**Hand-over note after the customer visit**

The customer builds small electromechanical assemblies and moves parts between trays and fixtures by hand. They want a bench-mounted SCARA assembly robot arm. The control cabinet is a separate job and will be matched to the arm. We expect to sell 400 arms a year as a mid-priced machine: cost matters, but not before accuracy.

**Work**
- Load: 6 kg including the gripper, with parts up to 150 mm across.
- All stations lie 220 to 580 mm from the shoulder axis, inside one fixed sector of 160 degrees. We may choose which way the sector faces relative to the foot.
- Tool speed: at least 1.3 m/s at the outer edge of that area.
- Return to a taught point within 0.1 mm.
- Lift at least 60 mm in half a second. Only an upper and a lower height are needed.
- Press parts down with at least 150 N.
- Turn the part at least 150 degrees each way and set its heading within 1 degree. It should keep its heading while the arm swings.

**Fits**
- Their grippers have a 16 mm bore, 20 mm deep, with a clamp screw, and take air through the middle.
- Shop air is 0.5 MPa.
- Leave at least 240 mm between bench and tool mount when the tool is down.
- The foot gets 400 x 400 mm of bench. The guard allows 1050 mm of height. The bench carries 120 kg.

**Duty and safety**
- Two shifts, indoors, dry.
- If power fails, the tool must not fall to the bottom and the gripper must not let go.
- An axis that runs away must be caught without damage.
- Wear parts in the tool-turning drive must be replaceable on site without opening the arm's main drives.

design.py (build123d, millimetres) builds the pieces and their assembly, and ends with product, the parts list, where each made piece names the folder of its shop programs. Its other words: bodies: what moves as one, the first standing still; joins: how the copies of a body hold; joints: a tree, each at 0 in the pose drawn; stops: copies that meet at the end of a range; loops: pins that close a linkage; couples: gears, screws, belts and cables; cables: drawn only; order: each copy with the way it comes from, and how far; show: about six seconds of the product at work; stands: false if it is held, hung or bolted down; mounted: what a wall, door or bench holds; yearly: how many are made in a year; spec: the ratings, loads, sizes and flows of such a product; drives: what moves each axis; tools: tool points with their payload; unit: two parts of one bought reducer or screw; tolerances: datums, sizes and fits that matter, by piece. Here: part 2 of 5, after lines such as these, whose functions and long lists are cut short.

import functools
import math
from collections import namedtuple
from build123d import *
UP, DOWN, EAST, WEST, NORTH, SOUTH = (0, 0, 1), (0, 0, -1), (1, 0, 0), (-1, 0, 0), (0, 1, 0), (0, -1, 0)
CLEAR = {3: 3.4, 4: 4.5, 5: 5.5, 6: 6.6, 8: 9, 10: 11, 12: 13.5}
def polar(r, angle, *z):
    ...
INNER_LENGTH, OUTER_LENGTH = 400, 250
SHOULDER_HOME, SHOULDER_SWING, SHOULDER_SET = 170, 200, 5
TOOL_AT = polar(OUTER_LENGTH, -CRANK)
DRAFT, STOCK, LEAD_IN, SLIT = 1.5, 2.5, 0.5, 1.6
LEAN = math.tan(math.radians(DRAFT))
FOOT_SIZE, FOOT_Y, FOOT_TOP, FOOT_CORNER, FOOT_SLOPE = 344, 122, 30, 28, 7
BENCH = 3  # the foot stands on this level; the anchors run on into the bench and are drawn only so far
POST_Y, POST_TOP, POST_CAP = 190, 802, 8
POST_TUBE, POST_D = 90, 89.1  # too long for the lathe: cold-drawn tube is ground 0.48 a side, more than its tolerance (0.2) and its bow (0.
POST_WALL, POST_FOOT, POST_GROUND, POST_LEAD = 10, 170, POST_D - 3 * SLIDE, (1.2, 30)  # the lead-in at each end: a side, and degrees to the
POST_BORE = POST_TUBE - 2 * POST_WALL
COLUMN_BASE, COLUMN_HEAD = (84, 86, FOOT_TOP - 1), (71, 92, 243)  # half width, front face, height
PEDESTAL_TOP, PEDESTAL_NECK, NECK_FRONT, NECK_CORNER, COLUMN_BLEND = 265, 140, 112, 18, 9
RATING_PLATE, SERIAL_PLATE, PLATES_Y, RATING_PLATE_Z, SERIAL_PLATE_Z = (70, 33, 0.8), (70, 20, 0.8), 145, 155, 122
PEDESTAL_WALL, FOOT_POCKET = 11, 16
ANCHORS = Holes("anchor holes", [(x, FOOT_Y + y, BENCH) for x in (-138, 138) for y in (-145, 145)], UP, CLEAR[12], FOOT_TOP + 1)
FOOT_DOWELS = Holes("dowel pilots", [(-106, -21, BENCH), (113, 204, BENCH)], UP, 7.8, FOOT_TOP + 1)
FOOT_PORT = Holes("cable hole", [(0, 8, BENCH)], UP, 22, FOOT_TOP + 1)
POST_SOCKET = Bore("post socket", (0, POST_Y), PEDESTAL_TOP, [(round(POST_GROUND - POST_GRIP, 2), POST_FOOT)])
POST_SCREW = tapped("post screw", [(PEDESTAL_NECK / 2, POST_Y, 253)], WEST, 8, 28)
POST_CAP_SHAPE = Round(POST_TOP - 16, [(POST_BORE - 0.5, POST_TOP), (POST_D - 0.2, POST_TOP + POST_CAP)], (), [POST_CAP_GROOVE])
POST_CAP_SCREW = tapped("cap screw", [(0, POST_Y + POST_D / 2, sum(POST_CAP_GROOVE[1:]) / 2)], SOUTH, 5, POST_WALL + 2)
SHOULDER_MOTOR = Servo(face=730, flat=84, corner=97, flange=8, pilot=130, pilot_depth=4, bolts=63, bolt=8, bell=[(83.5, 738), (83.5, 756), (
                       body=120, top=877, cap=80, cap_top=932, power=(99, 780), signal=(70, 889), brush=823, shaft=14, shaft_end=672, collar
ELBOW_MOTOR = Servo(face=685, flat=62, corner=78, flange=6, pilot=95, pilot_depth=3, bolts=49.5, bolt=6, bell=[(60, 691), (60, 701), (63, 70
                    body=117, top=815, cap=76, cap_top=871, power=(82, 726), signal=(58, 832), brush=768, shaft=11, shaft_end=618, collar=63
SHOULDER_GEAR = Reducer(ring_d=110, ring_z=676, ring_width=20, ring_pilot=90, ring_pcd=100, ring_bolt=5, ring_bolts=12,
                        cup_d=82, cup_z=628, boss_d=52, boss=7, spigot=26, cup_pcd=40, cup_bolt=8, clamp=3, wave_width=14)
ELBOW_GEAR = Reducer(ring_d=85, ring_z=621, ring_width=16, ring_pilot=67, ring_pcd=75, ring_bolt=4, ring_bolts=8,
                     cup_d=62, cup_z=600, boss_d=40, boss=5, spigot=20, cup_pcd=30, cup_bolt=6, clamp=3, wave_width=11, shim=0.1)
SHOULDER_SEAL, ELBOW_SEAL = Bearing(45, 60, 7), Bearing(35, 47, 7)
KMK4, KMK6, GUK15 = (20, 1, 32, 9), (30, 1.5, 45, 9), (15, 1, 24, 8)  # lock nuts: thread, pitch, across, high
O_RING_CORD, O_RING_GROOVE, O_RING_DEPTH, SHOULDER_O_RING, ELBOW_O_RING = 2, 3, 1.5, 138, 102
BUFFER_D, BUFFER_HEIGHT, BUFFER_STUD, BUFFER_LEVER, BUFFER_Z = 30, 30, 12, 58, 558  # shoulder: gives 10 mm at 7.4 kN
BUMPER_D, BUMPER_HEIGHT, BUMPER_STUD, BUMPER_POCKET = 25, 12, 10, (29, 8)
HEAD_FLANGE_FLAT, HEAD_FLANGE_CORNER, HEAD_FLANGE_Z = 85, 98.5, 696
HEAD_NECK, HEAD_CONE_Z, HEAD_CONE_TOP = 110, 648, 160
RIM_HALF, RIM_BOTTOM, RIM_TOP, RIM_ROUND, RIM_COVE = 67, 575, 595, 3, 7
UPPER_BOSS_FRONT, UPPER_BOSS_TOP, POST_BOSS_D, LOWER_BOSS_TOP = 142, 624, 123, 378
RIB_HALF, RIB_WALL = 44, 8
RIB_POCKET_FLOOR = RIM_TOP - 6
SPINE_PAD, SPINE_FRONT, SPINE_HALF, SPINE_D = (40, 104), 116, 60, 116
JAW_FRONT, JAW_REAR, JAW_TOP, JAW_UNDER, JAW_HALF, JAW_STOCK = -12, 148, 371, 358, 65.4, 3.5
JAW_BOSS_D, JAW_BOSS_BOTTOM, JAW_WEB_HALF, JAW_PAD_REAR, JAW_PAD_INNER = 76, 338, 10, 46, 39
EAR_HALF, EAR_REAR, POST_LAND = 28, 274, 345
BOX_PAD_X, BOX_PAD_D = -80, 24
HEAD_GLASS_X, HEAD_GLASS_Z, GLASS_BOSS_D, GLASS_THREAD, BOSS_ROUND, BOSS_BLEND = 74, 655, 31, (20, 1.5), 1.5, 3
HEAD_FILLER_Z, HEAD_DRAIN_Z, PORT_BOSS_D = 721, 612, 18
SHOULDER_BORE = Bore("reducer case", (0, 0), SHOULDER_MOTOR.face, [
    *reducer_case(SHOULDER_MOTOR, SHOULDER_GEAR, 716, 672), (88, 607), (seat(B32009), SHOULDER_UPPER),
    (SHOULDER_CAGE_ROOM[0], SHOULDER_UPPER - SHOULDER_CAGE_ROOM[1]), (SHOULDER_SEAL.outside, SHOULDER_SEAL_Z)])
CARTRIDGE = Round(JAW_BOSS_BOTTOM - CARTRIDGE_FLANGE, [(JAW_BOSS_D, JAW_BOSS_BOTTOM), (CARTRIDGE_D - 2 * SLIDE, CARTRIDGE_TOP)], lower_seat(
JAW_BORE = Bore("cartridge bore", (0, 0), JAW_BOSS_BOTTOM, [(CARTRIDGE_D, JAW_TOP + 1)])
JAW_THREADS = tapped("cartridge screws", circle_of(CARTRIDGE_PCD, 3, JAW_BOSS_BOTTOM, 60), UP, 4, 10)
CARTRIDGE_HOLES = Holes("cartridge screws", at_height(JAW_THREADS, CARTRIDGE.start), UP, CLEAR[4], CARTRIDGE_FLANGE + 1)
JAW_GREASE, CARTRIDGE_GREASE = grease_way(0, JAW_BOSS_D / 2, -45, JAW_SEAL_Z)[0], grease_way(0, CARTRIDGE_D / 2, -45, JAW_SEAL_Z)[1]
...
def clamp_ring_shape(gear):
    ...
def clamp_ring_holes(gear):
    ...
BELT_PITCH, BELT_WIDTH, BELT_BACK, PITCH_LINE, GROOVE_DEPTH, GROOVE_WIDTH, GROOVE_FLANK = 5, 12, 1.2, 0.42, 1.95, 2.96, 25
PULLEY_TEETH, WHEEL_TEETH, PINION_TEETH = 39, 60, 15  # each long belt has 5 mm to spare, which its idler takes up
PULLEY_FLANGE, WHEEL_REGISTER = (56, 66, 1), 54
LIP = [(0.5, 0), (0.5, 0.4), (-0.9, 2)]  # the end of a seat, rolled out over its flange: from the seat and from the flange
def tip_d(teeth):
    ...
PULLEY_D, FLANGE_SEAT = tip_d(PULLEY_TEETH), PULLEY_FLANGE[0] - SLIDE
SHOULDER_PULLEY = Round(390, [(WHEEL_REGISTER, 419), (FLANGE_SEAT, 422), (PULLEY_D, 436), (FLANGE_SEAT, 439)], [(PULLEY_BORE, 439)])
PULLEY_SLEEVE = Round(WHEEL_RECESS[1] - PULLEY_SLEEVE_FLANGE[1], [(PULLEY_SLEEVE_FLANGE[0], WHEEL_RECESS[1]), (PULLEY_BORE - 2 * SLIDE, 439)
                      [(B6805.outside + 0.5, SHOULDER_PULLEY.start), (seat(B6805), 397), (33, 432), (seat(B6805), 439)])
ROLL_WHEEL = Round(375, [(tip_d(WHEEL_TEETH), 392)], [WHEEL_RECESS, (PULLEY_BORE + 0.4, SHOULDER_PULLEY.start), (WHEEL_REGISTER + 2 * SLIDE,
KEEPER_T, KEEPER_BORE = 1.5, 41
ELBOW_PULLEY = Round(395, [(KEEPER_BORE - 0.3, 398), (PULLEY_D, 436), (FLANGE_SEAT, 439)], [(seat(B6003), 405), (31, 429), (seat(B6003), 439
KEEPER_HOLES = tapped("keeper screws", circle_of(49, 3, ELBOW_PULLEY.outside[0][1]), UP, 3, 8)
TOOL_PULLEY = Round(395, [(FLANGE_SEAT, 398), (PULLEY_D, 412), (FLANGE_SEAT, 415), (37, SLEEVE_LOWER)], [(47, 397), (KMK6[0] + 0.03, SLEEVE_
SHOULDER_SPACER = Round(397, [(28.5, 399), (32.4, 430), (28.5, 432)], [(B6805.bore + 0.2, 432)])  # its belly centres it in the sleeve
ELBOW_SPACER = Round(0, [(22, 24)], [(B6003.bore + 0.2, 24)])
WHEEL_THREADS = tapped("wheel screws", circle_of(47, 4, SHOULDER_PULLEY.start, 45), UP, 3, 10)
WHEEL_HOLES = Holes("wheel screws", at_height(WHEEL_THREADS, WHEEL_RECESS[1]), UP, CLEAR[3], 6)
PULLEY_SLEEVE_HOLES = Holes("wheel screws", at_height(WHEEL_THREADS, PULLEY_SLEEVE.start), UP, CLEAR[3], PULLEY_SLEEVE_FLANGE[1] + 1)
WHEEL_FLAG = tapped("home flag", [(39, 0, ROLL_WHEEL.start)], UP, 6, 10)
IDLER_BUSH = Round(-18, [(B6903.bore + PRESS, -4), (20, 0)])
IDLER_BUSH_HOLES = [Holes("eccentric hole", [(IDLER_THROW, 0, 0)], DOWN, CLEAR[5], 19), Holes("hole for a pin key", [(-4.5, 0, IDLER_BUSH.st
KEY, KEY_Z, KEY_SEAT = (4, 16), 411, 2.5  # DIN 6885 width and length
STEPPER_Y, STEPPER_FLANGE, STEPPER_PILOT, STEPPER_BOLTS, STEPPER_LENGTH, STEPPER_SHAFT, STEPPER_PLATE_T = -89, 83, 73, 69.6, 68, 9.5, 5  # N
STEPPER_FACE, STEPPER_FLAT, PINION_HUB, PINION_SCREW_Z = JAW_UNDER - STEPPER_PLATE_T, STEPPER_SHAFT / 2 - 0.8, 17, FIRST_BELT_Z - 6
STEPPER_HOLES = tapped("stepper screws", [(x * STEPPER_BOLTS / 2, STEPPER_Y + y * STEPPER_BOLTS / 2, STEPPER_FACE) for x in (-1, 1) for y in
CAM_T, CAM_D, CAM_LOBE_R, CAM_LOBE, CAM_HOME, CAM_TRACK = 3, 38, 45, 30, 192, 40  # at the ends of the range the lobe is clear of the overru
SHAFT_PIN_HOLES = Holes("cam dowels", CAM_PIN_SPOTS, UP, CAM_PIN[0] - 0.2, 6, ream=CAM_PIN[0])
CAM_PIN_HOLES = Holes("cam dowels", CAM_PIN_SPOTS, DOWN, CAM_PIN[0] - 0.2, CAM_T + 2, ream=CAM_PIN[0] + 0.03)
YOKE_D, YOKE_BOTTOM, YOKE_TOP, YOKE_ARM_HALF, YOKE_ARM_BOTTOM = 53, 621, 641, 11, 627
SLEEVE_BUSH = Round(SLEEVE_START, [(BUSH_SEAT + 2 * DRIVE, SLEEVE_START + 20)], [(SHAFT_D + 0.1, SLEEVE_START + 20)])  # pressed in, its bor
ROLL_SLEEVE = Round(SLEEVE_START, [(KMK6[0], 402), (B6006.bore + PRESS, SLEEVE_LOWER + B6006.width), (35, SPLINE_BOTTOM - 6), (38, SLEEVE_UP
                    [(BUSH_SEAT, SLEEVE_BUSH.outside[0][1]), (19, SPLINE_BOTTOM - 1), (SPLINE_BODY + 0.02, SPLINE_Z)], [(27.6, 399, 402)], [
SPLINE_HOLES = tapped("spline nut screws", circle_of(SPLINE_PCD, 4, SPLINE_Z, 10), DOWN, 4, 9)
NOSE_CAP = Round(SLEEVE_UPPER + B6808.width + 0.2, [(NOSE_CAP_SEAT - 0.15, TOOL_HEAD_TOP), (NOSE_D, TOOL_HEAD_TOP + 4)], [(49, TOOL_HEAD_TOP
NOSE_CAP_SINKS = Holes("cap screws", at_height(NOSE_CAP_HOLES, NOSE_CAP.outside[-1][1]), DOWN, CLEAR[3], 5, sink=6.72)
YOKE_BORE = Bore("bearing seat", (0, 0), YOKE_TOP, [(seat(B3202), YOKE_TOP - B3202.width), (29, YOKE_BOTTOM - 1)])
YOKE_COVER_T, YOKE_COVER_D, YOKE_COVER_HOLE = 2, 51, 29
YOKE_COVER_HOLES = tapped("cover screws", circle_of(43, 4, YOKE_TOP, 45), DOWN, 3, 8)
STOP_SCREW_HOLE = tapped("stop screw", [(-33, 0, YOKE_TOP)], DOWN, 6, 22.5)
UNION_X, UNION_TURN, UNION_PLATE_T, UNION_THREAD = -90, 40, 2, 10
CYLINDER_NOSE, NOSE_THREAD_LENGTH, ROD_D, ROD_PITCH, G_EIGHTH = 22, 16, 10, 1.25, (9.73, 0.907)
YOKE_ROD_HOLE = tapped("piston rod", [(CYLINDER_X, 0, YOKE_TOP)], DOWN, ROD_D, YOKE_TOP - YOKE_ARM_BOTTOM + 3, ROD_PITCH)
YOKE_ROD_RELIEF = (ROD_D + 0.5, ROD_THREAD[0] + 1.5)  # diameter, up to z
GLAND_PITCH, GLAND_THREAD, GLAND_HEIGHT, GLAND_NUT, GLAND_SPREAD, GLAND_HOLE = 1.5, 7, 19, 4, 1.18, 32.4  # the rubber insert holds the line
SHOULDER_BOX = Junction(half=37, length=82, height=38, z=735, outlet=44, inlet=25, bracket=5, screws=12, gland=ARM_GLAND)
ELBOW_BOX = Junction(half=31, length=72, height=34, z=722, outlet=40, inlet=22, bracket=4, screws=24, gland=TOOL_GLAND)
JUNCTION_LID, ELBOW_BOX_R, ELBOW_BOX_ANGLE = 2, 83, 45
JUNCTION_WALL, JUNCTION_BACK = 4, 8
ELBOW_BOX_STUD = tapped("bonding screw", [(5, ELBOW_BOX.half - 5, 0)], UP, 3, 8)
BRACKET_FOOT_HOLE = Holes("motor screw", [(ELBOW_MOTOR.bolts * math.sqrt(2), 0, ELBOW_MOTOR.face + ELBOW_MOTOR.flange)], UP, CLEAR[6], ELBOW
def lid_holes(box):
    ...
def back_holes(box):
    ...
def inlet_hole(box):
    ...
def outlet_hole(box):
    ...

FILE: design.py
MANIFOLD, SUPPLY_PORT, EXHAUST_PORT, SOFT_START_LENGTH = (24, 36, 20), -14, 14, 32  # half width, half height and thickness; heights of its two ports


# ================================================================ features
ON_END = (Align.CENTER, Align.CENTER, Align.MIN)
CUT = Mode.SUBTRACT


def rod(d, z0, z1, at=(0, 0), mode=Mode.ADD):
    with Locations((*at, z0)):
        Cylinder(d / 2, z1 - z0, align=ON_END, mode=mode)


def peg(d, start, way, length, mode=Mode.ADD):
    add(Solid.make_cylinder(d / 2, length, Plane(start, z_dir=way)), mode=mode)


def boss(d, face, way, length):
    """A cast boss with draft, from its face inward."""
    add(Solid.make_cone(d / 2, d / 2 + length * 2 * LEAN, length, Plane(face, z_dir=way)))


def blended_boss(d, face, way, length):
    """A boss with a rounded brow and a blend at its foot."""
    cone = Solid.make_cone(d / 2, d / 2 + length * 2 * LEAN, length, Plane(face, z_dir=way))
    add(cone.fillet(BOSS_ROUND, cone.edges().filter_by(GeomType.CIRCLE).sort_by(SortBy.RADIUS)[:1]))
    fillet([e for e in edges(Select.NEW) if abs((Vector(e.center()) - face).cross(Vector(way)).length - d / 2) < 2 and e.geom_type != GeomType.LINE], BOSS_BLEND)


def block(x0, x1, y0, y1, z0, z1, mode=Mode.ADD):
    with Locations((x0, y0, z0)):
        Box(x1 - x0, y1 - y0, z1 - z0, align=Align.MIN, mode=mode)


def spun(points):
    return Solid.revolve(Face(Wire.make_polygon([(r, 0, z) for r, z in points])), 360, Axis.Z)


def spin(points, at=(0, 0), mode=Mode.ADD):
    """Revolves a half section of (radius, z)."""
    add(spun(points).moved(Pos(*at)), mode=mode)


def plan(points, radius=0):
    """A polygon; a corner (x, y, r) is rounded by its own r, the others by radius."""
    with BuildSketch() as sketch:
        Polygon(*[p[:2] for p in points], align=None)
        for p in points:
            if r := p[2] if len(p) > 2 else radius:
                fillet(sketch.vertices().sort_by_distance((*p[:2], 0))[0], r)
    face = sketch.face()
    return face if face.normal_at().Z > 0 else -face


def mirrored(half):
    """An outline that is symmetric about x = 0, from its right half."""
    return half + [(-p[0], *p[1:]) for p in reversed(half) if p[0]]


def disc(d, at=(0, 0)):
    return Face(Wire.make_circle(d / 2, Plane((*at, 0))))


def clipped_square(flat, corner, at=(0, 0)):
    with BuildSketch() as sketch, Locations(at):
        Rectangle(2 * flat, 2 * flat)
        Circle(corner, mode=Mode.INTERSECT)
    return sketch.face()


def prism(face, z0, z1):
    return Solid.extrude(face.moved(Pos(0, 0, z0)), (0, 0, z1 - z0))


def raise_plan(face, z0, z1, mode=Mode.ADD):
    extrude(face.moved(Pos(0, 0, z0)), z1 - z0, dir=UP, mode=mode)


def drafted(face, z0, z1, pull, reach=120):
    """An upright prism whose top and bottom fall away from the parting plane through the origin."""
    drop, ends = reach * LEAN, []
    for across, low, high in ((-reach, z0 + drop, z1 - drop), (0, z0, z1), (reach, z0 + drop, z1 - drop)):
        ends.append([(across, -700, z) if pull == "X" else (-700, across, z) for z in (low, high)])
    section = Face(Wire.make_polygon([e[0] for e in ends] + [e[1] for e in reversed(ends)]))
    return (prism(face, z0 - 1, z1 + 1) & Solid.extrude(section, (0, 1400, 0) if pull == "X" else (1400, 0, 0))).solid()


def tapered(face, z, to):
    """A plan extruded up or down from a parting at z, with draft."""
    solid = Solid.extrude_taper(face, (0, 0, abs(to - z)), DRAFT)
    return (solid if to > z else solid.mirror(Plane.XY)).moved(Pos(0, 0, z))


def side_view(points, half, plane):
    """A side view drawn on the parting plane and extruded both ways with draft."""
    face = plan(points)
    return tapered(face, 0, half).fuse(tapered(face, 0, -half)).solid().moved(plane.location)


def drill(*kinds):
    for holes in kinds:
        r = holes.d / 2
        points = [(0, holes.depth + 0.3 * holes.d), (r, holes.depth)]
        if holes.ream:
            points += [(holes.ream / 2, holes.depth), (holes.ream / 2, 0)]
        elif holes.thread:
            major, _, length = holes.thread
            points += [(r, length), (major / 2, length), *([(major / 2, (holes.sink - major) / 2), (holes.sink / 2, 0)] if holes.sink else [(major / 2, 0)])]
        elif holes.counterbore:
            points += [(r, holes.counterbore[1]), (holes.counterbore[0] / 2, holes.counterbore[1]), (holes.counterbore[0] / 2, 0)]
        else:
            points += [(r, holes.sink / 2 - r), (holes.sink / 2, 0)] if holes.sink else [(r, 0)]
        tool = spun(points + [(points[-1][0], -0.4), (0, -0.4)])
        add([tool.moved(Plane(spot, z_dir=holes.way).location) for spot in holes.spots], mode=CUT)


def bore_out(*bores):
    for bore in bores:
        inward = math.copysign(1, bore.steps[0][1] - bore.mouth)
        points, z = [(0, bore.mouth - inward), (bore.steps[0][0] / 2 + LEAD_IN, bore.mouth - inward)], bore.mouth
        for d, floor in bore.steps:
            points += [(d / 2 + LEAD_IN, z), (d / 2, z + inward * LEAD_IN), (d / 2, floor)]
            z = floor
        spin(points + [(0, z)], bore.at, CUT)


def cored(bore, through_d, through_z):
    """The core of a stepped bore: stock on every wall and floor, and a plain hole beyond."""
    inward = math.copysign(1, bore.steps[0][1] - bore.mouth)
    points, z = [(0, bore.mouth - inward * 4)], bore.mouth - inward * 4
    for d, floor in bore.steps:
        points += [(d / 2 - STOCK, z), (d / 2 - STOCK, floor - inward * STOCK)]
        z = floor - inward * STOCK
    points += [(through_d / 2, z), (through_d / 2, through_z), (0, through_z)]
    return spun([p for p, q in zip(points, points[1:] + points[:1]) if p != q]).moved(Pos(*bore.at))


def ramp_length(shape):
    k, d, angle = shape.ramp
    return (shape.outside[k][0] - d) / 2 / math.tan(math.radians(angle))


def contour(shape, side):
    """(radius, z) up a row of steps, with a lead-in on each corner that stands out; side is 1 outside and -1 inside."""
    points, z, steps = [], shape.start, shape.outside if side > 0 else shape.inside
    for k, (d, top) in enumerate(steps):
        r = d / 2
        below, above = (side * (r - steps[j][0] / 2) if 0 <= j < len(steps) else LEAD_IN for j in (k - 1, k + 1))
        if side > 0 and shape.ramp and shape.ramp[0] == k:
            points += [(shape.ramp[1] / 2, z), (r, z + ramp_length(shape))]
        else:
            points += [(r - side * min(below, LEAD_IN), z), (r, z + min(below, LEAD_IN))] if below > 0.05 else [(r, z)]
        points += [(r, top - min(above, LEAD_IN)), (r - side * min(above, LEAD_IN), top)] if above > 0.05 else [(r, top)]
        z = top
    return [p for p, q in zip(points, points[1:] + [None]) if not q or math.dist(p, q) > 1e-6]


def turn(shape):
    inside = contour(shape, -1) if shape.inside else [(0, shape.start), (0, shape.outside[-1][1])]
    spin(contour(shape, 1) + inside[::-1])
    for d, z0, z1 in shape.reliefs:
        spin([(d / 2, z0), (d / 2 + 4, z0), (d / 2 + 4, z1), (d / 2, z1)], mode=CUT)


def toothed(shape):
    """From and to of a pulley's teeth: its largest step."""
    k = max(range(len(shape.outside)), key=lambda i: shape.outside[i][0])
    return (shape.outside[k - 1][1] if k else shape.start), shape.outside[k][1]


def belt_grooves(teeth, z0, z1):
    tip, flank = tip_d(teeth) / 2, math.tan(math.radians(GROOVE_FLANK))
    root, mouth = GROOVE_WIDTH / 2 - GROOVE_DEPTH * flank, GROOVE_WIDTH / 2 + 0.3 * flank
    groove = prism(plan([(tip - GROOVE_DEPTH, -root), (tip + 0.3, -mouth), (tip + 0.3, mouth), (tip - GROOVE_DEPTH, root)]), z0, z1)
    with PolarLocations(0, teeth, 180 / teeth):
        add(groove, mode=CUT)


def folded(points, t, radius):
    """The section of a bent strip: points run along one face, and the metal lies to their left."""
    ways = [(Vector(*b) - Vector(*a)).normalized() for a, b in zip(points, points[1:])]
    near, far = [], []
    for k, p in enumerate(points):
        before, after = ways[max(k - 1, 0)], ways[min(k, len(ways) - 1)]
        left = Vector(-before.Y - after.Y, before.X + after.X) / (1 + before.dot(after))
        hand = before.cross(after).Z
        radii = (0, 0) if abs(hand) < 1e-6 else (radius + t, radius) if hand > 0 else (radius, radius + t)
        near.append((*p, radii[0]))
        far.append((p[0] + left.X * t, p[1] + left.Y * t, radii[1]))
    return plan(near + far[::-1])


def punch(d, spots, way, reach=6):
    """Holes through a sheet."""
    add([Solid.make_cylinder(d / 2, 2 * reach, Plane(Vector(p) - Vector(way) * reach, z_dir=way)) for p in spots], mode=CUT)


def hexagon(across_flats, z0, z1, mode=Mode.ADD):
    raise_plan(plan([polar(across_flats / math.sqrt(3), a) for a in range(0, 360, 60)]), z0, z1, mode)


# ================================================================ castings: each as moulded, less its cores, then machined
def column_section(half, front, z, corner):
    with BuildSketch(Plane.XY.offset(z)) as sketch:
        with BuildLine():
            FilletPolyline((-half, POST_Y), (-half, front), (half, front), (half, POST_Y), radius=corner)
            ThreePointArc((half, POST_Y), (0, POST_Y + half), (-half, POST_Y))
        make_face()
    return sketch.sketch


@functools.cache
def pedestal_blank():
    with BuildPart() as blank:
        with BuildSketch(Plane.XY.offset(BENCH - STOCK)), Locations((0, FOOT_Y)):
            RectangleRounded(FOOT_SIZE, FOOT_SIZE, FOOT_CORNER)
        extrude(amount=FOOT_TOP - BENCH + STOCK, taper=FOOT_SLOPE)
        fillet(blank.edges().group_by(Axis.Z)[-1], 6)
        loft([column_section(*COLUMN_BASE, 6), column_section(*COLUMN_HEAD, 6)])
        fillet(blank.faces().filter_by(Axis.Z).sort_by(Axis.Z)[1].inner_wires()[0].edges(), COLUMN_BLEND)
        neck = PEDESTAL_NECK / 2
        with BuildSketch() as collar:
            with BuildLine():
                Polyline(mirrored([(-neck, POST_Y), (-neck, NECK_FRONT + NECK_CORNER), (NECK_CORNER - neck, NECK_FRONT)]))
                ThreePointArc((neck, POST_Y), (0, POST_Y + neck), (-neck, POST_Y))
            make_face()
        add(tapered(collar.face(), COLUMN_HEAD[2], PEDESTAL_TOP + STOCK))
    return blank.part


@functools.cache
def pedestal_core():
    """The hollow of the column, the socket and three pockets under the foot"""
    wall = PEDESTAL_WALL
    with BuildPart() as core:
        loft([column_section(COLUMN_BASE[0] - wall + 2, COLUMN_BASE[1] + wall - 1, BENCH - 4, 6), column_section(COLUMN_HEAD[0] - wall, COLUMN_HEAD[1] + wall, COLUMN_HEAD[2] - 12, 6)])
        rod(PEDESTAL_NECK - 2, POST_FOOT - 14, PEDESTAL_TOP, (0, POST_Y), CUT)
        add(cored(POST_SOCKET, POST_BORE, POST_FOOT - 20))
        for x0, x1, y0, y1 in ((-148, -96, 12, 232), (96, 148, 12, 232), (-82, 82, -26, 70)):
            raise_plan(plan([(x0, y0), (x1, y0), (x1, y1), (x0, y1)], 12), BENCH - 4, FOOT_POCKET)
        fillet(core.edges().filter_by_position(Axis.Z, FOOT_POCKET - 0.1, FOOT_POCKET + 0.1).filter_by(Plane.XY), 5)
    return core.part


def make_pedestal():
    with BuildPart() as pedestal:
        add(pedestal_blank())
        add(pedestal_core(), mode=CUT)
        block(-200, 200, -100, 400, -10, BENCH, CUT)
        block(-200, 200, -100, 400, PEDESTAL_TOP, PEDESTAL_TOP + 10, CUT)
        bore_out(POST_SOCKET)
        drill(ANCHORS, FOOT_DOWELS, FOOT_PORT, POST_SCREW)
    return pedestal.part


def round_backed(half, front, side_to, d, corner=5):
    """A plan with a flat, drafted front and flat sides that run in to a circle round the post."""
    r, reach = d / 2, math.hypot(half, POST_Y - side_to)
    touch = math.degrees(math.atan2(side_to - POST_Y, half) + math.acos(r / reach))
    x, y = polar(r, touch)
    with BuildSketch() as sketch:
        add(plan(mirrored([(0, front), (half, front + half * LEAN, corner), (half, side_to, 20), (x, POST_Y + y)])))
        add(disc(d, (0, POST_Y)))
    return sketch.face()

@functools.cache
def head_blank():
    top, neck = SHOULDER_MOTOR.face + STOCK, HEAD_NECK / 2
    with BuildPart() as blank:
        # gear housing and its flange
        foot, toe = RIM_TOP - RIM_HALF * LEAN, neck + RIM_COVE + 0.5
        add(Solid.revolve(Plane.XZ * plan([(0, RIM_TOP - 6), (toe, RIM_TOP - 6), (toe, foot), (neck, foot, RIM_COVE), (neck, HEAD_CONE_Z), (HEAD_CONE_TOP / 2, HEAD_FLANGE_Z + 3), (0, HEAD_FLANGE_Z + 3)]), 360, Axis.Z))
        blended_boss(GLASS_BOSS_D, HEAD_GLASS_HOLE.spots[0], WEST, 26)
        flat, front = HEAD_FLANGE_FLAT, HEAD_FLANGE_FLAT + STOCK
        with BuildSketch() as flange:
            add(plan(mirrored([(0, -front), (flat, -front + flat * LEAN), (flat, flat - flat * LEAN), (0, flat)])))
            Circle(HEAD_FLANGE_CORNER, mode=Mode.INTERSECT)
        add(drafted(flange.face(), HEAD_FLANGE_Z, top + 1, "X"))
        # upper jaw, its ribs and its boss on the post
        with BuildSketch() as rim:
            Circle(RIM_HALF)
            add(round_backed(RIM_HALF, -RIM_HALF * LEAN, 168, POST_BOSS_D, 0))
        front, rear = -RIM_HALF - 5, POST_Y + POST_BOSS_D
        step = [(rear, UPPER_BOSS_TOP), (UPPER_BOSS_FRONT, UPPER_BOSS_TOP, RIM_COVE), (UPPER_BOSS_FRONT, RIM_TOP, RIM_COVE), (front, RIM_TOP)]
        jaw = (prism(rim.face(), RIM_BOTTOM - 1, UPPER_BOSS_TOP + 1) & side_view([(front, RIM_BOTTOM), (rear, RIM_BOTTOM), *step], RIM_HALF + 2, Plane.YZ)).solid()
        add(jaw.fillet(RIM_ROUND, [e for e in jaw.edges() if abs(e.center().X) > 1 and rim.face().outer_wire().distance_to((*tuple(e.center())[:2], 0)) < 0.01 and (e.bounding_box().size.Z < RIM_COVE + 1 or e.center().Z > RIM_TOP + 8)]))
        cove = RIB_HALF + RIM_COVE + 0.5
        extrude(Plane.XZ.offset(-18) * plan(mirrored([(cove, RIM_TOP - 6), (cove, foot), (RIB_HALF, foot, RIM_COVE), (RIB_HALF, foot + RIM_COVE + 1)])), UPPER_BOSS_FRONT - 12, dir=NORTH)
        add(side_view([(20, RIM_TOP - 8), (UPPER_BOSS_FRONT + 8, RIM_TOP - 8), (UPPER_BOSS_FRONT + 8, UPPER_BOSS_TOP - 2), (125, UPPER_BOSS_TOP - 2), (60, HEAD_FLANGE_Z - 12), (20, HEAD_FLANGE_Z - 12)], RIB_HALF, Plane.YZ))
        # spine
        with BuildSketch() as spine:
            pad, pad_front = SPINE_PAD
            add(plan(mirrored([(0, pad_front), (pad, pad_front + pad * LEAN, 3), (pad, SPINE_FRONT - 1, 3), (SPINE_HALF, SPINE_FRONT, 3), (SPINE_HALF, SPINE_FRONT + 22, 5), (SPINE_HALF - 7, SPINE_FRONT + 32, 8), (SPINE_HALF - 7, POST_Y)])))
            add(disc(SPINE_D, (0, POST_Y)))
        raise_plan(spine.face(), JAW_TOP - 6, RIM_BOTTOM + 6)
        # lug for the two buffers
        apex, slope = (LINK_HALF + BUFFER_HEIGHT) / polar(1, BUFFER_ANGLE)[0], math.tan(math.radians(BUFFER_ANGLE))
        add(drafted(plan(mirrored([(0, apex, 10), (BUFFER_LUG_HALF, apex + BUFFER_LUG_HALF * slope, 3), (BUFFER_LUG_HALF, SPINE_FRONT + 4)])), BUFFER_LUG_BOTTOM, RIM_BOTTOM + 6, "X"))
        # lower jaw with its web, bearing boss and boss on the post
        add(drafted(round_backed(JAW_HALF, JAW_FRONT, JAW_REAR, POST_BOSS_D - 4), JAW_UNDER - JAW_STOCK, JAW_TOP, "X"))
        add(drafted(disc(JAW_BOSS_D), JAW_BOSS_BOTTOM - STOCK, JAW_TOP, "X"))
        add(side_view([(26, JAW_BOSS_BOTTOM), (140, PEDESTAL_TOP + 14), (140, JAW_UNDER + 4), (26, JAW_UNDER + 4)], JAW_WEB_HALF, Plane.YZ))
        add(drafted(disc(POST_BOSS_D, (0, POST_Y)), PEDESTAL_TOP - STOCK - 0.5, LOWER_BOSS_TOP, "X"))
        # clamp ears and pads
        for z0, z1 in ((PEDESTAL_TOP + 10, JAW_TOP - 5), (RIM_BOTTOM + 4, UPPER_BOSS_TOP - 4)):
            add(side_view([(POST_Y + 30, z0), (EAR_REAR, z0, 10), (EAR_REAR, z1, 10), (POST_Y + 30, z1)], EAR_HALF, Plane.YZ))
        for x, y, z in HEAD_BOX_HOLES.spots:
            boss(BOX_PAD_D, (x - 2, y, z), EAST, 28)
        # bosses for the oil plugs
        for port in (HEAD_DRAIN, HEAD_LEVEL_HOLE):
            boss(PORT_BOSS_D, port.spots[0], EAST, 18)
    return blank.part


@functools.cache
def head_cores():
    """The shoulder bores, the hollow spine, and the pocket between the ribs"""
    with BuildPart() as shoulder:
        add(cored(SHOULDER_BORE, SHOULDER_SEAL.bore + 4, 450))
        add(cored(JAW_BORE, JAW_BORE.steps[-1][0] - 2 * STOCK, 460))
    with BuildPart() as spine:
        rod(POST_D - 2 * STOCK, PEDESTAL_TOP - 5, UPPER_BOSS_TOP + 2, (0, POST_Y))
        spin([(0, POST_LAND), (POST_D / 2 + 4, POST_LAND), (POST_D / 2 + 4, RIM_BOTTOM - 7), (POST_D / 2 - STOCK, RIM_BOTTOM + 7), (0, RIM_BOTTOM + 7)], (0, POST_Y))  # its cone leads the post into the upper bore
        raise_plan(plan(mirrored([(32, SPINE_PAD[1] + 10), (44, SPINE_FRONT + 14), (44, POST_Y)]), 8), LOWER_BOSS_TOP + 8, RIM_BOTTOM - 7)
    with BuildPart() as pocket:
        half = RIB_HALF - RIB_WALL
        raise_plan(plan([(-half, 76), (half, 76), (half, 132), (-half, 132)], 8), RIB_POCKET_FLOOR, HEAD_FLANGE_Z - 20)
    return [shoulder.part, spine.part, pocket.part]


def o_ring_groove(ring, z, at=(0, 0)):
    spin([(ring / 2 - 0.5, z - O_RING_DEPTH), (ring / 2 - 0.5 + O_RING_GROOVE, z - O_RING_DEPTH), (ring / 2 - 0.5 + O_RING_GROOVE, z), (ring / 2 - 0.5, z)], at, CUT)


def jaw_pad(side):
    """What is milled off under the lower jaw for the stepper plate"""
    return plan([(side * x, y) for x, y in ((JAW_PAD_INNER, JAW_FRONT - 14), (80, JAW_FRONT - 14), (80, JAW_PAD_REAR), (JAW_PAD_INNER, JAW_PAD_REAR))], 11)


def make_head():
    with BuildPart() as head:
        add(head_blank())
        add(head_cores(), mode=CUT)
        block(-110, 110, -110, 110, SHOULDER_MOTOR.face, SHOULDER_MOTOR.face + 10, CUT)
        block(-110, 110, -110, HEAD_BRACKET_HOLES.spots[0][1], HEAD_FLANGE_Z - 2, SHOULDER_MOTOR.face, CUT)
        rod(POST_BOSS_D + 10, PEDESTAL_TOP - 10, PEDESTAL_TOP, (0, POST_Y), CUT)
        rod(JAW_BOSS_D + 2, JAW_BOSS_BOTTOM - 10, JAW_BOSS_BOTTOM, mode=CUT)
        rod(ROLL_SWITCH_ROOM, JAW_BOSS_BOTTOM - 1, HEAD_ROLL_SWITCH.spots[0][2], HEAD_ROLL_SWITCH.spots[0][:2], CUT)
        for side in (1, -1):
            raise_plan(jaw_pad(side), JAW_UNDER - 10, JAW_UNDER, CUT)
        block(-SLIT / 2, SLIT / 2, POST_Y, EAR_REAR + 2, PEDESTAL_TOP - 5, UPPER_BOSS_TOP + 2, CUT)
        block(BOX_PAD_X - 10, BOX_PAD_X, POST_Y - 20, POST_Y + 20, PEDESTAL_TOP, JAW_TOP, CUT)
        bore_out(SHOULDER_BORE, JAW_BORE, *HEAD_POST_BORES)
        with BuildSketch(Plane.XY.offset(OIL_DUCT_FLOOR)):
            SlotCenterPoint((sum(OIL_DUCT_X) / 2, 0), (OIL_DUCT_X[0], 0), OIL_DUCT_WIDTH)
        extrude(amount=SHOULDER_MOTOR.face - OIL_DUCT_FLOOR, mode=CUT)
        o_ring_groove(SHOULDER_O_RING, SHOULDER_MOTOR.face)
        drill(HEAD_MOTOR_HOLES, HEAD_RING_HOLES, HEAD_CLAMP_HOLES, HEAD_CLAMP_THREADS, HEAD_GLASS_HOLE, HEAD_FILLER, HEAD_LEVEL_HOLE, HEAD_DRAIN, HEAD_BRACKET_HOLES,
              HEAD_BOX_HOLES, HEAD_STEPPER_HOLES, *HEAD_HOOD_HOLES, HEAD_SWITCH_HOLES, HEAD_ROLL_SWITCH, *HEAD_BUFFER_HOLES, JAW_GREASE, JAW_THREADS, HEAD_TOOLING_HOLES)
    return head.part


def fork_mouth():
    """The room in which the outer link swings; it opens to both sides of the parting."""
    outline = plan([(INNER_LENGTH + x, y) for x, y in FORK_WALL + [(80, 50), (80, -50)]])
    drop = 60 * LEAN
    wedge = [(-60, FORK_FLOOR - drop), (0, FORK_FLOOR), (60, FORK_FLOOR - drop), (60, FORK_ROOF + drop), (0, FORK_ROOF), (-60, FORK_ROOF + drop)]
    return prism(outline, FORK_FLOOR - 5, FORK_ROOF + 5) & Solid.extrude(Plane.YZ * plan(wedge), (600, 0, 0))


@functools.cache
def inner_link_blank():
    elbow, back, top = (INNER_LENGTH, 0), INNER_LENGTH + CASE_BACK, ELBOW_MOTOR.face + STOCK
    with BuildPart() as blank:
        # the beam: its plan, with the root blended in, cut to its side view
        with BuildSketch() as beam:
            Circle(ROOT_D / 2)
            with Locations((INNER_LENGTH / 2, 0)):
                Rectangle(INNER_LENGTH, 2 * LINK_HALF)
            with Locations(elbow):
                Circle(FORK_D / 2)
            fillet([v for v in beam.vertices() if abs(abs(v.Y) - LINK_HALF) < 0.01], 50)
            Rectangle(3 * INNER_LENGTH, ROOT_FLATS, mode=Mode.INTERSECT)
        raise_plan(beam.face(), ROOT_BOTTOM - 5, top)
        add(side_view([(-70, ROOT_BOTTOM), (LINK_RISE[0], ROOT_BOTTOM), (LINK_RISE[1], LINK_BOTTOM), (470, LINK_BOTTOM), (470, CASE_FLANGE_Z + 6), (back, CASE_FLANGE_Z + 6),
                       (back, GUSSET[1]), (GUSSET[0], LINK_TOP), (-70, LINK_TOP)], 60, Plane.XZ), mode=Mode.INTERSECT)
        rims = [e for e in blank.edges() if abs(e.center().Y) > 5 and e.bounding_box().size.Z < 2 and abs(e.center().Z - LINK_TOP) < 2 and e.bounding_box().size.X > 5]
        fillet(rims, 2.5)
        add(fork_mouth(), mode=CUT)
        # ear for the stop pin
        x, y = INNER_LENGTH + STOP_AT[0], STOP_AT[1]
        ear = plan([(x - EAR_R - 16, -LINK_HALF + 13), (x - EAR_R, y - EAR_R, EAR_R - 2), (x + EAR_R, y - EAR_R, EAR_R - 2), (x + EAR_R + 2, -LINK_HALF + 13)])
        add(drafted(ear, EAR_BOTTOM, EAR_TOP, "Y"))
        # the flaring gear housing and its flange
        with BuildSketch() as flare:
            with BuildLine():
                ThreePointArc(*CASE_FLARE)
                Polyline(CASE_FLARE[2], (CASE_FLARE[2][0], CASE_FLANGE_Z + 4), (0, CASE_FLANGE_Z + 4), (0, CASE_FLARE[0][1]), CASE_FLARE[0])
            make_face()
        add(Solid.revolve(Plane.XZ * flare.face(), 360, Axis.Z).moved(Pos(*elbow)))
        flat = ELBOW_MOTOR.flat
        with BuildSketch() as flange, Locations(elbow):
            add(plan([(flat + 1, 0), (flat + 1 - flat * LEAN, flat), (-flat - 1 + flat * LEAN, flat), (-flat - 1, 0), (-flat - 1 + flat * LEAN, -flat), (flat + 1 - flat * LEAN, -flat)]))
            Circle(ELBOW_MOTOR.corner, mode=Mode.INTERSECT)
        add(drafted(flange.face(), CASE_FLANGE_Z, top + 0.5, "Y"))
        for d, spot in zip((GLASS_BOSS_D - 2, PORT_BOSS_D, PORT_BOSS_D), about_elbow([CASE_GLASS, CASE_PORT, CASE_DRAIN])):
            blended_boss(d, spot, SOUTH, 24)
        reach, half, z0, z1 = CASE_LUG
        add(drafted(plan([(INNER_LENGTH + x, y) for x, y in ((40, -half), (reach + 8, -half), (reach + 9, 0), (reach + 8, half), (40, half))]), z0, z1, "Y"))
    return blank.part


@functools.cache
def inner_link_cores():
    """Belt channel with both bores, cable trough, and the pocket between the gussets"""
    half, floor = LINK_HALF - LINK_WALL, CHANNEL_TOP + LINK_WALL
    with BuildPart() as channel:
        block(0, INNER_LENGTH, -half, half, ROOT_BOTTOM - 4, CHANNEL_TOP)
        rod(ROOT_D, ROOT_HUB_BOTTOM, CHANNEL_TOP, mode=CUT)
        rod(SKIRT_D, ROOT_BOTTOM - 4, ROOT_HUB_BOTTOM)
        rod(FORK_D - 2 * LINK_WALL, ROOT_BOTTOM - 4, CHANNEL_TOP, (INNER_LENGTH, 0))
        rod(IDLER_BOSS_D, IDLER_BOSS_Z - IDLER_BOSS_STOCK, CHANNEL_TOP, LINK_IDLER_HOLE.spots[0][:2], CUT)
        rod(ROOT_BORE.steps[0][0] - 2 * STOCK, ROOT_HUB_BOTTOM - 2, LINK_TOP + 2)
        add(cored(FORK_BORE, FORK_BORE.steps[-1][0] - 2 * STOCK, FORK_FLOOR + 30))
        add(cored(ELBOW_BORE, ELBOW_SEAL.bore + 4, FORK_FLOOR + 20))
    with BuildPart() as trough:
        end = INNER_LENGTH + FORK_WALL[1][0] - 12
        raise_plan(plan([(46, -half), (end, -half), (end, 5), (end - 29, half), (46, half)], 8), floor, COVER_Z - 7)
        for x in LINK_RIBS:
            block(x - 3, x + 3, -half, half, floor, RIB_TOP, CUT)
        peg(BUMPER_BOSS[0], (BUMPER_X, LINK_HALF, BUMPER_Z), SOUTH, BUMPER_BOSS[1], CUT)
        for x0, x1 in LINK_WINDOWS:
            raise_plan(plan([(x0, -LINK_WINDOW_HALF), (x1, -LINK_WINDOW_HALF), (x1, LINK_WINDOW_HALF), (x0, LINK_WINDOW_HALF)], 10), COVER_Z - 10, LINK_TOP + 1)
    with BuildPart() as gussets:
        back = INNER_LENGTH + CASE_BACK + 2
        raise_plan(plan([(GUSSET[0] - 2, -half), (back, -half, 5), (back, half, 5), (GUSSET[0] - 2, half)]), LINK_TOP - 1, GUSSET[1] + 6)
    return [channel.part, trough.part, gussets.part]


def cover_outline(gap=0):
    return plan([(COVER_FROM + gap, -COVER_HALF + gap), (COVER_TO - gap, -COVER_HALF + gap), (COVER_TO - gap, COVER_HALF - gap), (COVER_FROM + gap, COVER_HALF - gap)], 9)


def make_inner_link():
    elbow = (INNER_LENGTH, 0)
    with BuildPart() as link:
        add(inner_link_blank())
        add(inner_link_cores(), mode=CUT)
        rod(180, ELBOW_MOTOR.face, ELBOW_MOTOR.face + 10, elbow, CUT)
        raise_plan(cover_outline(), COVER_Z, LINK_TOP + 22, CUT)
        rod(IDLER_FACE_D, IDLER_BOSS_Z - 4, IDLER_BOSS_Z, LINK_IDLER_HOLE.spots[0][:2], CUT)
        rod(FORK_RECESS, CHANNEL_TOP - 2, FORK_BORE.mouth, elbow, CUT)
        rod(ROOT_RECESS, ROOT_HUB_BOTTOM - 2, ROOT_LEDGE, mode=CUT)
        bore_out(ROOT_BORE, ELBOW_BORE, FORK_BORE)
        o_ring_groove(ELBOW_O_RING, ELBOW_MOTOR.face, elbow)
        peg(BUMPER_POCKET[0], BUMPER_HOLE.spots[0], NORTH, BUMPER_POCKET[1] + 1, CUT)
        block(-ROOT_D, -12, -SLIT / 2, SLIT / 2, ROOT_BOTTOM - 5, LINK_TOP + 5, CUT)
        drill(ROOT_CLAMP_HOLES, ROOT_CLAMP_THREADS, ROOT_SET_SCREW, CASE_MOTOR_HOLES, CASE_RING_HOLES, CASE_GLASS_HOLE, CASE_OIL_WAY, CASE_OIL_HOLES, CASE_VENT, CASE_LUG_HOLE,
              *FORK_SWITCH_HOLES, FORK_STOP_HOLE, *FORK_GREASE, BUMPER_HOLE, DISTRIBUTOR_HOLES, LINK_COVER_HOLES, CABLE_PLATE_HOLES, LINK_IDLER_HOLE, GUSSET_TOOLING_HOLE, ROOT_TOOLING_HOLE, TROUGH_DRAINS)
    return link.part


@functools.cache
def outer_link_blank():
    y, back, front = TOOL_AT[1], FLANGE_X - FLANGE_T - FLANGE_STOCK, FLANGE_X + FLANGE_STOCK
    flange = plan([(back, y - FLANGE_HALF, 4), (front, y - FLANGE_HALF), (front, y + FLANGE_HALF), (back, y + FLANGE_HALF, 4)])
    with BuildPart() as blank:
        add([tapered(disc(HUB_D), NECK_TOP, HUB_TOP + STOCK), tapered(disc(HUB_D), NECK_TOP, HUB_BOTTOM)])
        add(tapered(plan(neck_outline(0)), NECK_TOP, HUB_BOTTOM))
        add([tapered(flange, NECK_TOP, DECK_Z), tapered(flange, NECK_TOP, TOOL_HEAD_BOTTOM)])
        # pocket under the neck, and a gusset down the flange
        pocket = ((plan(neck_outline(NECK_WALL + 1)) & disc(2 * NECK_POCKET)) - disc(HUB_D - 6)).faces().sort_by(SortBy.AREA)[-1]
        add(tapered(pocket.fillet_2d(5, pocket.vertices()), HUB_BOTTOM - 1, NECK_TOP - NECK_WALL), mode=CUT)
        x = FLANGE_X - FLANGE_T + 2
        loft([plan([(x - reach, y - half), (x, y - half), (x, y + half), (x - reach, y + half)]).moved(Pos(0, 0, z)) for reach, half, z in ((5, 3.5, 428), (26, 5, HUB_BOTTOM + 2))])
    return blank.part


def outer_link_core():
    return prism(disc(HUB_BORE.steps[0][0] - 2 * STOCK), HUB_BOTTOM - 2, HUB_TOP + 5)

def make_outer_link():
    with BuildPart() as link:
        add(outer_link_blank())
        add(outer_link_core(), mode=CUT)
        rod(HUB_D + 4, HUB_TOP, HUB_TOP + 5, mode=CUT)
        raise_plan((disc(HUB_D + 4) - disc(DOG_SEAT)).face(), DOG_SEAT_Z, HUB_TOP, CUT)
        block(FLANGE_X, FLANGE_X + 10, -140, -30, TOOL_HEAD_BOTTOM - 5, HUB_TOP + 5, CUT)
        bore_out(HUB_BORE)
        block(-SLIT / 2, SLIT / 2, 8, HUB_D, HUB_BOTTOM - 5, HUB_TOP + 5, CUT)
        rod(HUB_RECESS, HUB_BOTTOM - 1, HUB_LEDGE, mode=CUT)
        drill(HUB_CLAMP_HOLES, HUB_CLAMP_THREADS, HUB_SET_SCREW, *HUB_DOGS, LINE_CLAMP_HOLES, FLANGE_HOLES, FLANGE_DOWEL_HOLES)
    return link.part


@functools.cache
def tool_head_blank():
    r, rear = NOSE_D / 2, -TOOL_HEAD_LENGTH - STOCK
    with BuildPart() as blank:
        add(side_view([(rear, TOOL_HEAD_BOTTOM - STOCK), (r + 10, TOOL_HEAD_BOTTOM - STOCK), (r + 10, TOOL_HEAD_TOP + STOCK), (DECK_X, TOOL_HEAD_TOP + STOCK), (DECK_X, DECK_Z), (rear, DECK_Z)], r + 2, Plane.XZ))
        with BuildSketch(Plane.XY.offset(TOOL_HEAD_BOTTOM - 10)), Locations((rear / 2 - 25, 0)):
            SlotCenterToCenter(50 - rear, NOSE_D)
        extrude(amount=200, mode=Mode.INTERSECT)
        raise_plan(plan([(rear - 5, inner_flank(rear - 5)), (r, inner_flank(r)), (r, NOSE_D), (rear - 5, NOSE_D)]), TOOL_HEAD_BOTTOM - 10, TOOL_HEAD_TOP + 10, CUT)
    return blank.part


@functools.cache
def tool_head_cores():
    """The sleeve's bore, and the room for the air cylinder with its openings"""
    with BuildPart() as nose:
        add([cored(NOSE_TOP_BORE, 46, 490), cored(NOSE_BOTTOM_BORE, 46, 500)])
    with BuildPart() as room:
        half = NOSE_D / 2 - TOOL_HEAD_WALL
        extrude(Plane.XZ.offset(half) * plan([(-123, 452), (-95, 452), (-95, 426), (-35, 426), (-35, 558), (-78, 558), (-78, 505), (-123, 505)], 5), half + inner_flank(-35) - TOOL_HEAD_WALL, dir=NORTH)
        fillet(room.edges().filter_by(Plane.XZ), 3)
        raise_plan(plan([(CYLINDER_X - 19, -18), (CYLINDER_X + 19, -18), (CYLINDER_X + 19, 18), (CYLINDER_X - 19, 18)], 10), TOOL_HEAD_BOTTOM - 4, TOOL_HEAD_TOP + 4)
        raise_plan(plan([(-114, -12.5), (CYLINDER_X, -12.5), (CYLINDER_X, 12.5), (-114, 12.5)], 6), 490, TOOL_HEAD_TOP + 4)
    return [nose.part, room.part]


def notch_outline(x, z0, z1):
    return plan([(NOTCH_X, z0), (x, z0), (x, z1), (NOTCH_X, z1)], NOTCH_R)


def hand_hole_outline():
    x0, x1, z0, z1 = HAND_HOLE
    return plan([(x0, z0), (x1, z0), (x1, z1), (x0, z1)], 8)


def make_tool_head():
    with BuildPart() as head:
        add(tool_head_blank())
        add(tool_head_cores(), mode=CUT)
        block(-TOOL_HEAD_LENGTH, NOSE_D, -NOSE_D, NOSE_D, TOOL_HEAD_BOTTOM, TOOL_HEAD_TOP, Mode.INTERSECT)
        for notch in NOTCHES:
            for side in (1, -1):
                extrude(Plane.XZ.offset(side * NOTCH_Y) * notch_outline(*notch), 30, dir=(0, -side, 0), mode=CUT)
        extrude(Plane.XZ.offset(-NOSE_D / 2) * hand_hole_outline(), HAND_HOLE_DEPTH, dir=SOUTH, mode=CUT)
        bore_out(NOSE_TOP_BORE, NOSE_BOTTOM_BORE)
        drill(TOOL_HEAD_BOLT_HOLES, TOOL_HEAD_DOWEL_HOLES, SADDLE_HOLES, NOSE_CAP_HOLES, TOOL_HEAD_IDLER_HOLE)
    return head.part


# ================================================================ turned and milled pieces
def make_post():
    (lead, angle), r = POST_LEAD, POST_GROUND / 2
    run = lead / math.tan(math.radians(angle))
    with BuildPart() as post:
        spin([(POST_BORE / 2, POST_FOOT), (r - lead, POST_FOOT), (r, POST_FOOT + run), (r, POST_TOP - run), (r - lead, POST_TOP), (POST_BORE / 2, POST_TOP)], (0, POST_Y))
        drill(POST_CAP_SCREW)
    return post.part


def turned_piece(shape, *holes):
    with BuildPart() as piece:
        turn(shape)
        drill(*holes)
    return piece.part


def make_post_cap():
    return turned_piece(POST_CAP_SHAPE)


def joint_shaft(shape, gear, link_seat, flat_z, *holes):
    with BuildPart() as shaft:
        turn(shape)
        block(-link_seat, link_seat, link_seat / 2 - SHAFT_FLAT_DEPTH, link_seat, flat_z - SHAFT_FLAT_WIDTH / 2, flat_z + SHAFT_FLAT_WIDTH / 2, CUT)
        drill(cup_threads(gear), *oil_ways(gear), shaft_end_hole(shape), *holes)
    return shaft.part


def make_shoulder_shaft():
    return joint_shaft(SHOULDER_SHAFT, SHOULDER_GEAR, ROOT_SEAT, ROOT_SET_SCREW.spots[0][2], SHAFT_PIN_HOLES)


def make_elbow_shaft():
    return joint_shaft(ELBOW_SHAFT, ELBOW_GEAR, HUB_SEAT, HUB_SET_SCREW.spots[0][2])


def make_bearing_cartridge():
    with BuildPart() as cartridge:
        turn(CARTRIDGE)
        rod(ROLL_SWITCH_ROOM, CARTRIDGE.start, JAW_BOSS_BOTTOM, HEAD_ROLL_SWITCH.spots[0][:2], CUT)
        drill(CARTRIDGE_HOLES, CARTRIDGE_GREASE)
    return cartridge.part


def make_grease_dish():
    return turned_piece(GREASE_DISH)


def make_seal_sleeve():
    return turned_piece(SEAL_SLEEVE)


def make_shoulder_collar():
    return turned_piece(SHOULDER_COLLAR)


def make_elbow_collar():
    return turned_piece(ELBOW_COLLAR)


def make_shoulder_clamp_ring():
    return turned_piece(clamp_ring_shape(SHOULDER_GEAR), clamp_ring_holes(SHOULDER_GEAR))


def make_elbow_clamp_ring():
    return turned_piece(clamp_ring_shape(ELBOW_GEAR), clamp_ring_holes(ELBOW_GEAR))


def pulley(shape, teeth, *holes, keyed=False, rolled=False):
    with BuildPart() as wheel:
        turn(shape)
        belt_grooves(teeth, *toothed(shape))
        drill(*holes)
        if keyed:
            block(0, keyway_reach(), -KEY[0] / 2, KEY[0] / 2, shape.start, shape.outside[-1][1], CUT)
        if rolled:
            for z, away in zip(toothed(shape), (-1, 1)):
                foot, brow, crest = [(FLANGE_SEAT / 2 + r, z + away * (PULLEY_FLANGE[2] + h)) for r, h in LIP]
                spin([(crest[0], foot[1]), foot, brow, crest])
                spin([brow, (brow[0], crest[1]), crest], mode=CUT)
    return wheel.part


def keyway_reach():
    return KMK6[0] / 2 - KEY_SEAT + KEY[0] + 0.2


def make_shoulder_pulley(rolled=True):
    return pulley(SHOULDER_PULLEY, PULLEY_TEETH, WHEEL_THREADS, rolled=rolled)


def make_pulley_sleeve():
    return turned_piece(PULLEY_SLEEVE, PULLEY_SLEEVE_HOLES)


def make_roll_wheel():
    return pulley(ROLL_WHEEL, WHEEL_TEETH, WHEEL_HOLES, WHEEL_FLAG)


def make_elbow_pulley():
    return pulley(ELBOW_PULLEY, PULLEY_TEETH, KEEPER_HOLES)


def make_tool_pulley(rolled=True):
    return pulley(TOOL_PULLEY, PULLEY_TEETH, keyed=True, rolled=rolled)


def make_shoulder_spacer():
    return turned_piece(SHOULDER_SPACER)


def make_elbow_spacer():
    return turned_piece(ELBOW_SPACER)


def make_idler_bush():
    return turned_piece(IDLER_BUSH, *IDLER_BUSH_HOLES)


def make_nose_cap():
    return turned_piece(NOSE_CAP, NOSE_CAP_SINKS)


def key_outline():
    with BuildSketch(Plane.YZ.offset(KMK6[0] / 2 - KEY_SEAT)) as sketch, Locations((0, KEY_Z)):
        SlotOverall(KEY[1], KEY[0], rotation=90)
    return sketch.sketch.face()


def make_key():
    with BuildPart() as key:
        extrude(key_outline(), KEY[0], dir=EAST)
    return key.part


def make_roll_sleeve():
    with BuildPart() as sleeve:
        turn(ROLL_SLEEVE)
        add(make_key(), mode=CUT)
        drill(SPLINE_HOLES)
    return sleeve.part


def make_sleeve_bush():
    return turned_piece(SLEEVE_BUSH)


def yoke_outline():
    with BuildSketch() as sketch:
        Circle(YOKE_D / 2)
        with Locations((CYLINDER_X / 2, 0)):
            SlotCenterToCenter(-CYLINDER_X, 2 * YOKE_ARM_HALF)
        fillet([v for v in sketch.vertices() if -YOKE_D / 2 < v.X < -1], 8)
    return sketch.face()


def make_yoke():
    with BuildPart() as yoke:
        raise_plan(yoke_outline(), YOKE_BOTTOM, YOKE_TOP)
        raise_plan((yoke_outline() - disc(YOKE_D + 0.4)).face(), YOKE_BOTTOM, YOKE_ARM_BOTTOM, CUT)
        bore_out(YOKE_BORE)
        drill(YOKE_COVER_HOLES, YOKE_ROD_HOLE, STOP_SCREW_HOLE)
        rod(YOKE_ROD_RELIEF[0], YOKE_ARM_BOTTOM, YOKE_ROD_RELIEF[1], (CYLINDER_X, 0), CUT)
    return yoke.part


def junction_outline(box):
    with BuildSketch() as sketch:
        straight = box.length - box.half
        with BuildLine():
            FilletPolyline((straight, box.half), (0, box.half), (0, -box.half), (straight, -box.half), radius=2)
            ThreePointArc((straight, -box.half), (box.length, 0), (straight, box.half))
        make_face()
    return sketch.face()


def junction_room(box):
    """The pocket, which leaves a thick back and a land for the front lid screw"""
    half, straight = box.half - JUNCTION_WALL, box.length - box.half
    with BuildSketch() as sketch:
        with Locations((straight / 2 - box.half, 0)):
            SlotCenterToCenter(straight + 2 * box.half, 2 * half)
        add(plan([(JUNCTION_BACK, -50), (box.length - 9, -50), (box.length - 9, 50), (JUNCTION_BACK, 50)]), mode=Mode.INTERSECT)
        fillet([v for v in sketch.vertices() if abs(v.X - straight) > 1], 7)
    return sketch.face()


def junction_box(box, *holes):
    with BuildPart() as body:
        raise_plan(junction_outline(box), 0, box.height)
        raise_plan(junction_room(box), JUNCTION_WALL, box.height, CUT)
        drill(lid_holes(box), back_holes(box), inlet_hole(box), outlet_hole(box), *holes)
    return body.part


def make_shoulder_box():
    return junction_box(SHOULDER_BOX)


def make_elbow_box():
    return junction_box(ELBOW_BOX, ELBOW_BOX_STUD)


# ================================================================ sheet metal
def flat_piece(outline, z, t, *holes):
    """A plate with holes: each kind is (d, spots)."""
    with BuildPart() as plate:
        raise_plan(outline, z, z + t)
        for d, spots in holes:
            punch(d, [(p[0], p[1], z) for p in spots], UP)
    return plate.part


def junction_lid(box):
    return flat_piece(junction_outline(box), box.height, JUNCTION_LID, (CLEAR[3], lid_holes(box).spots))


def make_shoulder_lid():
    return junction_lid(SHOULDER_BOX)


def make_elbow_lid():
    return junction_lid(ELBOW_BOX)


def make_yoke_cover():
    return flat_piece(disc(YOKE_COVER_D), YOKE_TOP, YOKE_COVER_T, (YOKE_COVER_HOLE, [(0, 0)]), (CLEAR[3], YOKE_COVER_HOLES.spots))


def make_union_plate():
    """Its inner rear corner is cut back, to pass the elbow's junction box."""
    outline = plan([(UNION_X - 13, -13), (CYLINDER_X + 13, -13), (CYLINDER_X + 13, 13), (UNION_X - 2, 13), (UNION_X - 13, -5)], 2)
    return flat_piece(outline, YOKE_TOP, UNION_PLATE_T, (ROD_D + 0.5, YOKE_ROD_HOLE.spots), (UNION_THREAD + 0.3, [(UNION_X, 0)]))


def make_belt_keeper():
    return flat_piece(disc(PULLEY_FLANGE[1]), KEEPER_HOLES.spots[0][2] - KEEPER_T, KEEPER_T, (KEEPER_BORE, [(0, 0)]), (CLEAR[3], KEEPER_HOLES.spots))


def make_link_cover():
    return flat_piece(cover_outline(0.5), COVER_Z, COVER_T, (CLEAR[3], LINK_COVER_HOLES.spots + CABLE_PLATE_HOLES.spots), (CABLE_HOLE_D, [CABLE_PLATE_AT]), (GLAND_HOLE, [CABLE_EXIT_AT]))


def make_cable_plate():
    with BuildSketch() as outline, Locations(CABLE_PLATE_AT):
        RectangleRounded(*CABLE_PLATE_SIZE, 28)
    return flat_piece(outline.face(), COVER_Z + COVER_T, COVER_T, (CLEAR[3], CABLE_PLATE_HOLES.spots), (GLAND_HOLE, [CABLE_PLATE_AT]))


def blank_plate(size):
    with BuildSketch() as outline:
        RectangleRounded(*size[:2], 1)
    return flat_piece(outline.face(), 0, size[2])


def make_name_plate():
    return blank_plate(NAME_PLATE)


def make_rating_plate():
    return blank_plate(RATING_PLATE)


def make_serial_plate():
    return blank_plate(SERIAL_PLATE)


def make_switch_cam():
    lobe = CAM_HOME - SHOULDER_HOME
    with BuildPart() as cam:
        with BuildSketch(Plane.XY.offset(SHOULDER_SHAFT.start - CAM_T)):
            Circle(CAM_LOBE_R)
            add(plan([(0, 0), polar(2 * CAM_LOBE_R, lobe - CAM_LOBE / 2), polar(2 * CAM_LOBE_R, lobe + CAM_LOBE / 2)]), mode=Mode.INTERSECT)
            Circle(CAM_D / 2)
            Circle(CLEAR[6] / 2, mode=CUT)
        extrude(amount=CAM_T)
        drill(CAM_PIN_HOLES)
    return cam.part


def switch_dog(dog):
    with BuildPart() as strip:
        for first, last, z0, z1 in dog.bands:
            with BuildSketch(Plane.XY.offset(z0)):
                Circle(DOG_SEAT / 2 + DOG_T)
                Circle(DOG_SEAT / 2, mode=CUT)
                add(plan([(0, 0), polar(DOG_SEAT, first), polar(DOG_SEAT, last)]), mode=Mode.INTERSECT)
            extrude(amount=z1 - z0)
        for angle in dog.screws:
            with BuildSketch(Plane((0, 0, dog.z), x_dir=polar(1, angle + 90, 0), z_dir=polar(1, angle, 0))):
                SlotCenterToCenter(DOG_SLOT, CLEAR[4])
            extrude(amount=DOG_SEAT, mode=CUT)
    return strip.part


def make_straight_dog():
    return switch_dog(STRAIGHT_DOG)


def make_fold_dog():
    return switch_dog(FOLD_DOG)


def make_stepper_plate():
    notch, front = JAW_PAD_INNER + 3, STEPPER_Y - STEPPER_FLANGE / 2 - 0.5
    outline = plan(mirrored([(0, front), (38, front, 6), (63, front + 28, 6), (63, JAW_PAD_REAR - 2, 2), (notch, JAW_PAD_REAR - 2, 9), (notch, -notch, 30), (0, -notch)]))
    with BuildPart() as plate:
        raise_plan(outline, STEPPER_FACE, JAW_UNDER)
        rod(STEPPER_PILOT + 0.3, STEPPER_FACE, JAW_UNDER, (0, STEPPER_Y), CUT)
        with BuildSketch(Plane.XY.offset(STEPPER_FACE)), Locations([p[:2] for p in HEAD_STEPPER_HOLES.spots]):
            SlotCenterToCenter(4, CLEAR[6], rotation=90)  # the belt is tightened in these
        extrude(amount=STEPPER_PLATE_T, mode=CUT)
        drill(STEPPER_HOLES)
    return plate.part


def make_shoulder_bracket():
    """Lies with its y upward."""
    low, high, half = HEAD_BRACKET_HOLES.spots[0][2], SHOULDER_BOX.z + SHOULDER_BOX.screws, SHOULDER_BOX.half - 7
    outline = plan([(-half, low - 9), (half, low - 9), (half, high + 10), (-half, high + 10)], 2)
    return flat_piece(outline, 0, SHOULDER_BOX.bracket, (CLEAR[5], [(x, z) for x, _, z in HEAD_BRACKET_HOLES.spots]), (CLEAR[4] + 0.5, [(y, high) for _, y, _ in back_holes(SHOULDER_BOX).spots]))

def make_elbow_bracket():
    """Stands on a corner of the motor flange, under its screw; the foot's edge bears on the end bell."""
    t, foot, holes, half = ELBOW_BOX.bracket, ELBOW_MOTOR.face + ELBOW_MOTOR.flange, ELBOW_BOX.z + ELBOW_BOX.screws, ELBOW_BOX.half - 7
    with BuildPart() as bracket:
        extrude(Plane.XZ * folded([(54, foot), (ELBOW_BOX_R, foot), (ELBOW_BOX_R, holes + 8)], t, t), half, both=True)
        rod(2 * ELBOW_MOTOR.bell[0][0] + 0.6, foot, foot + t, mode=CUT)
        drill(BRACKET_FOOT_HOLE)
        punch(CLEAR[4], [(ELBOW_BOX_R, y, holes) for _, y, _ in back_holes(ELBOW_BOX).spots], EAST)
    return bracket.part
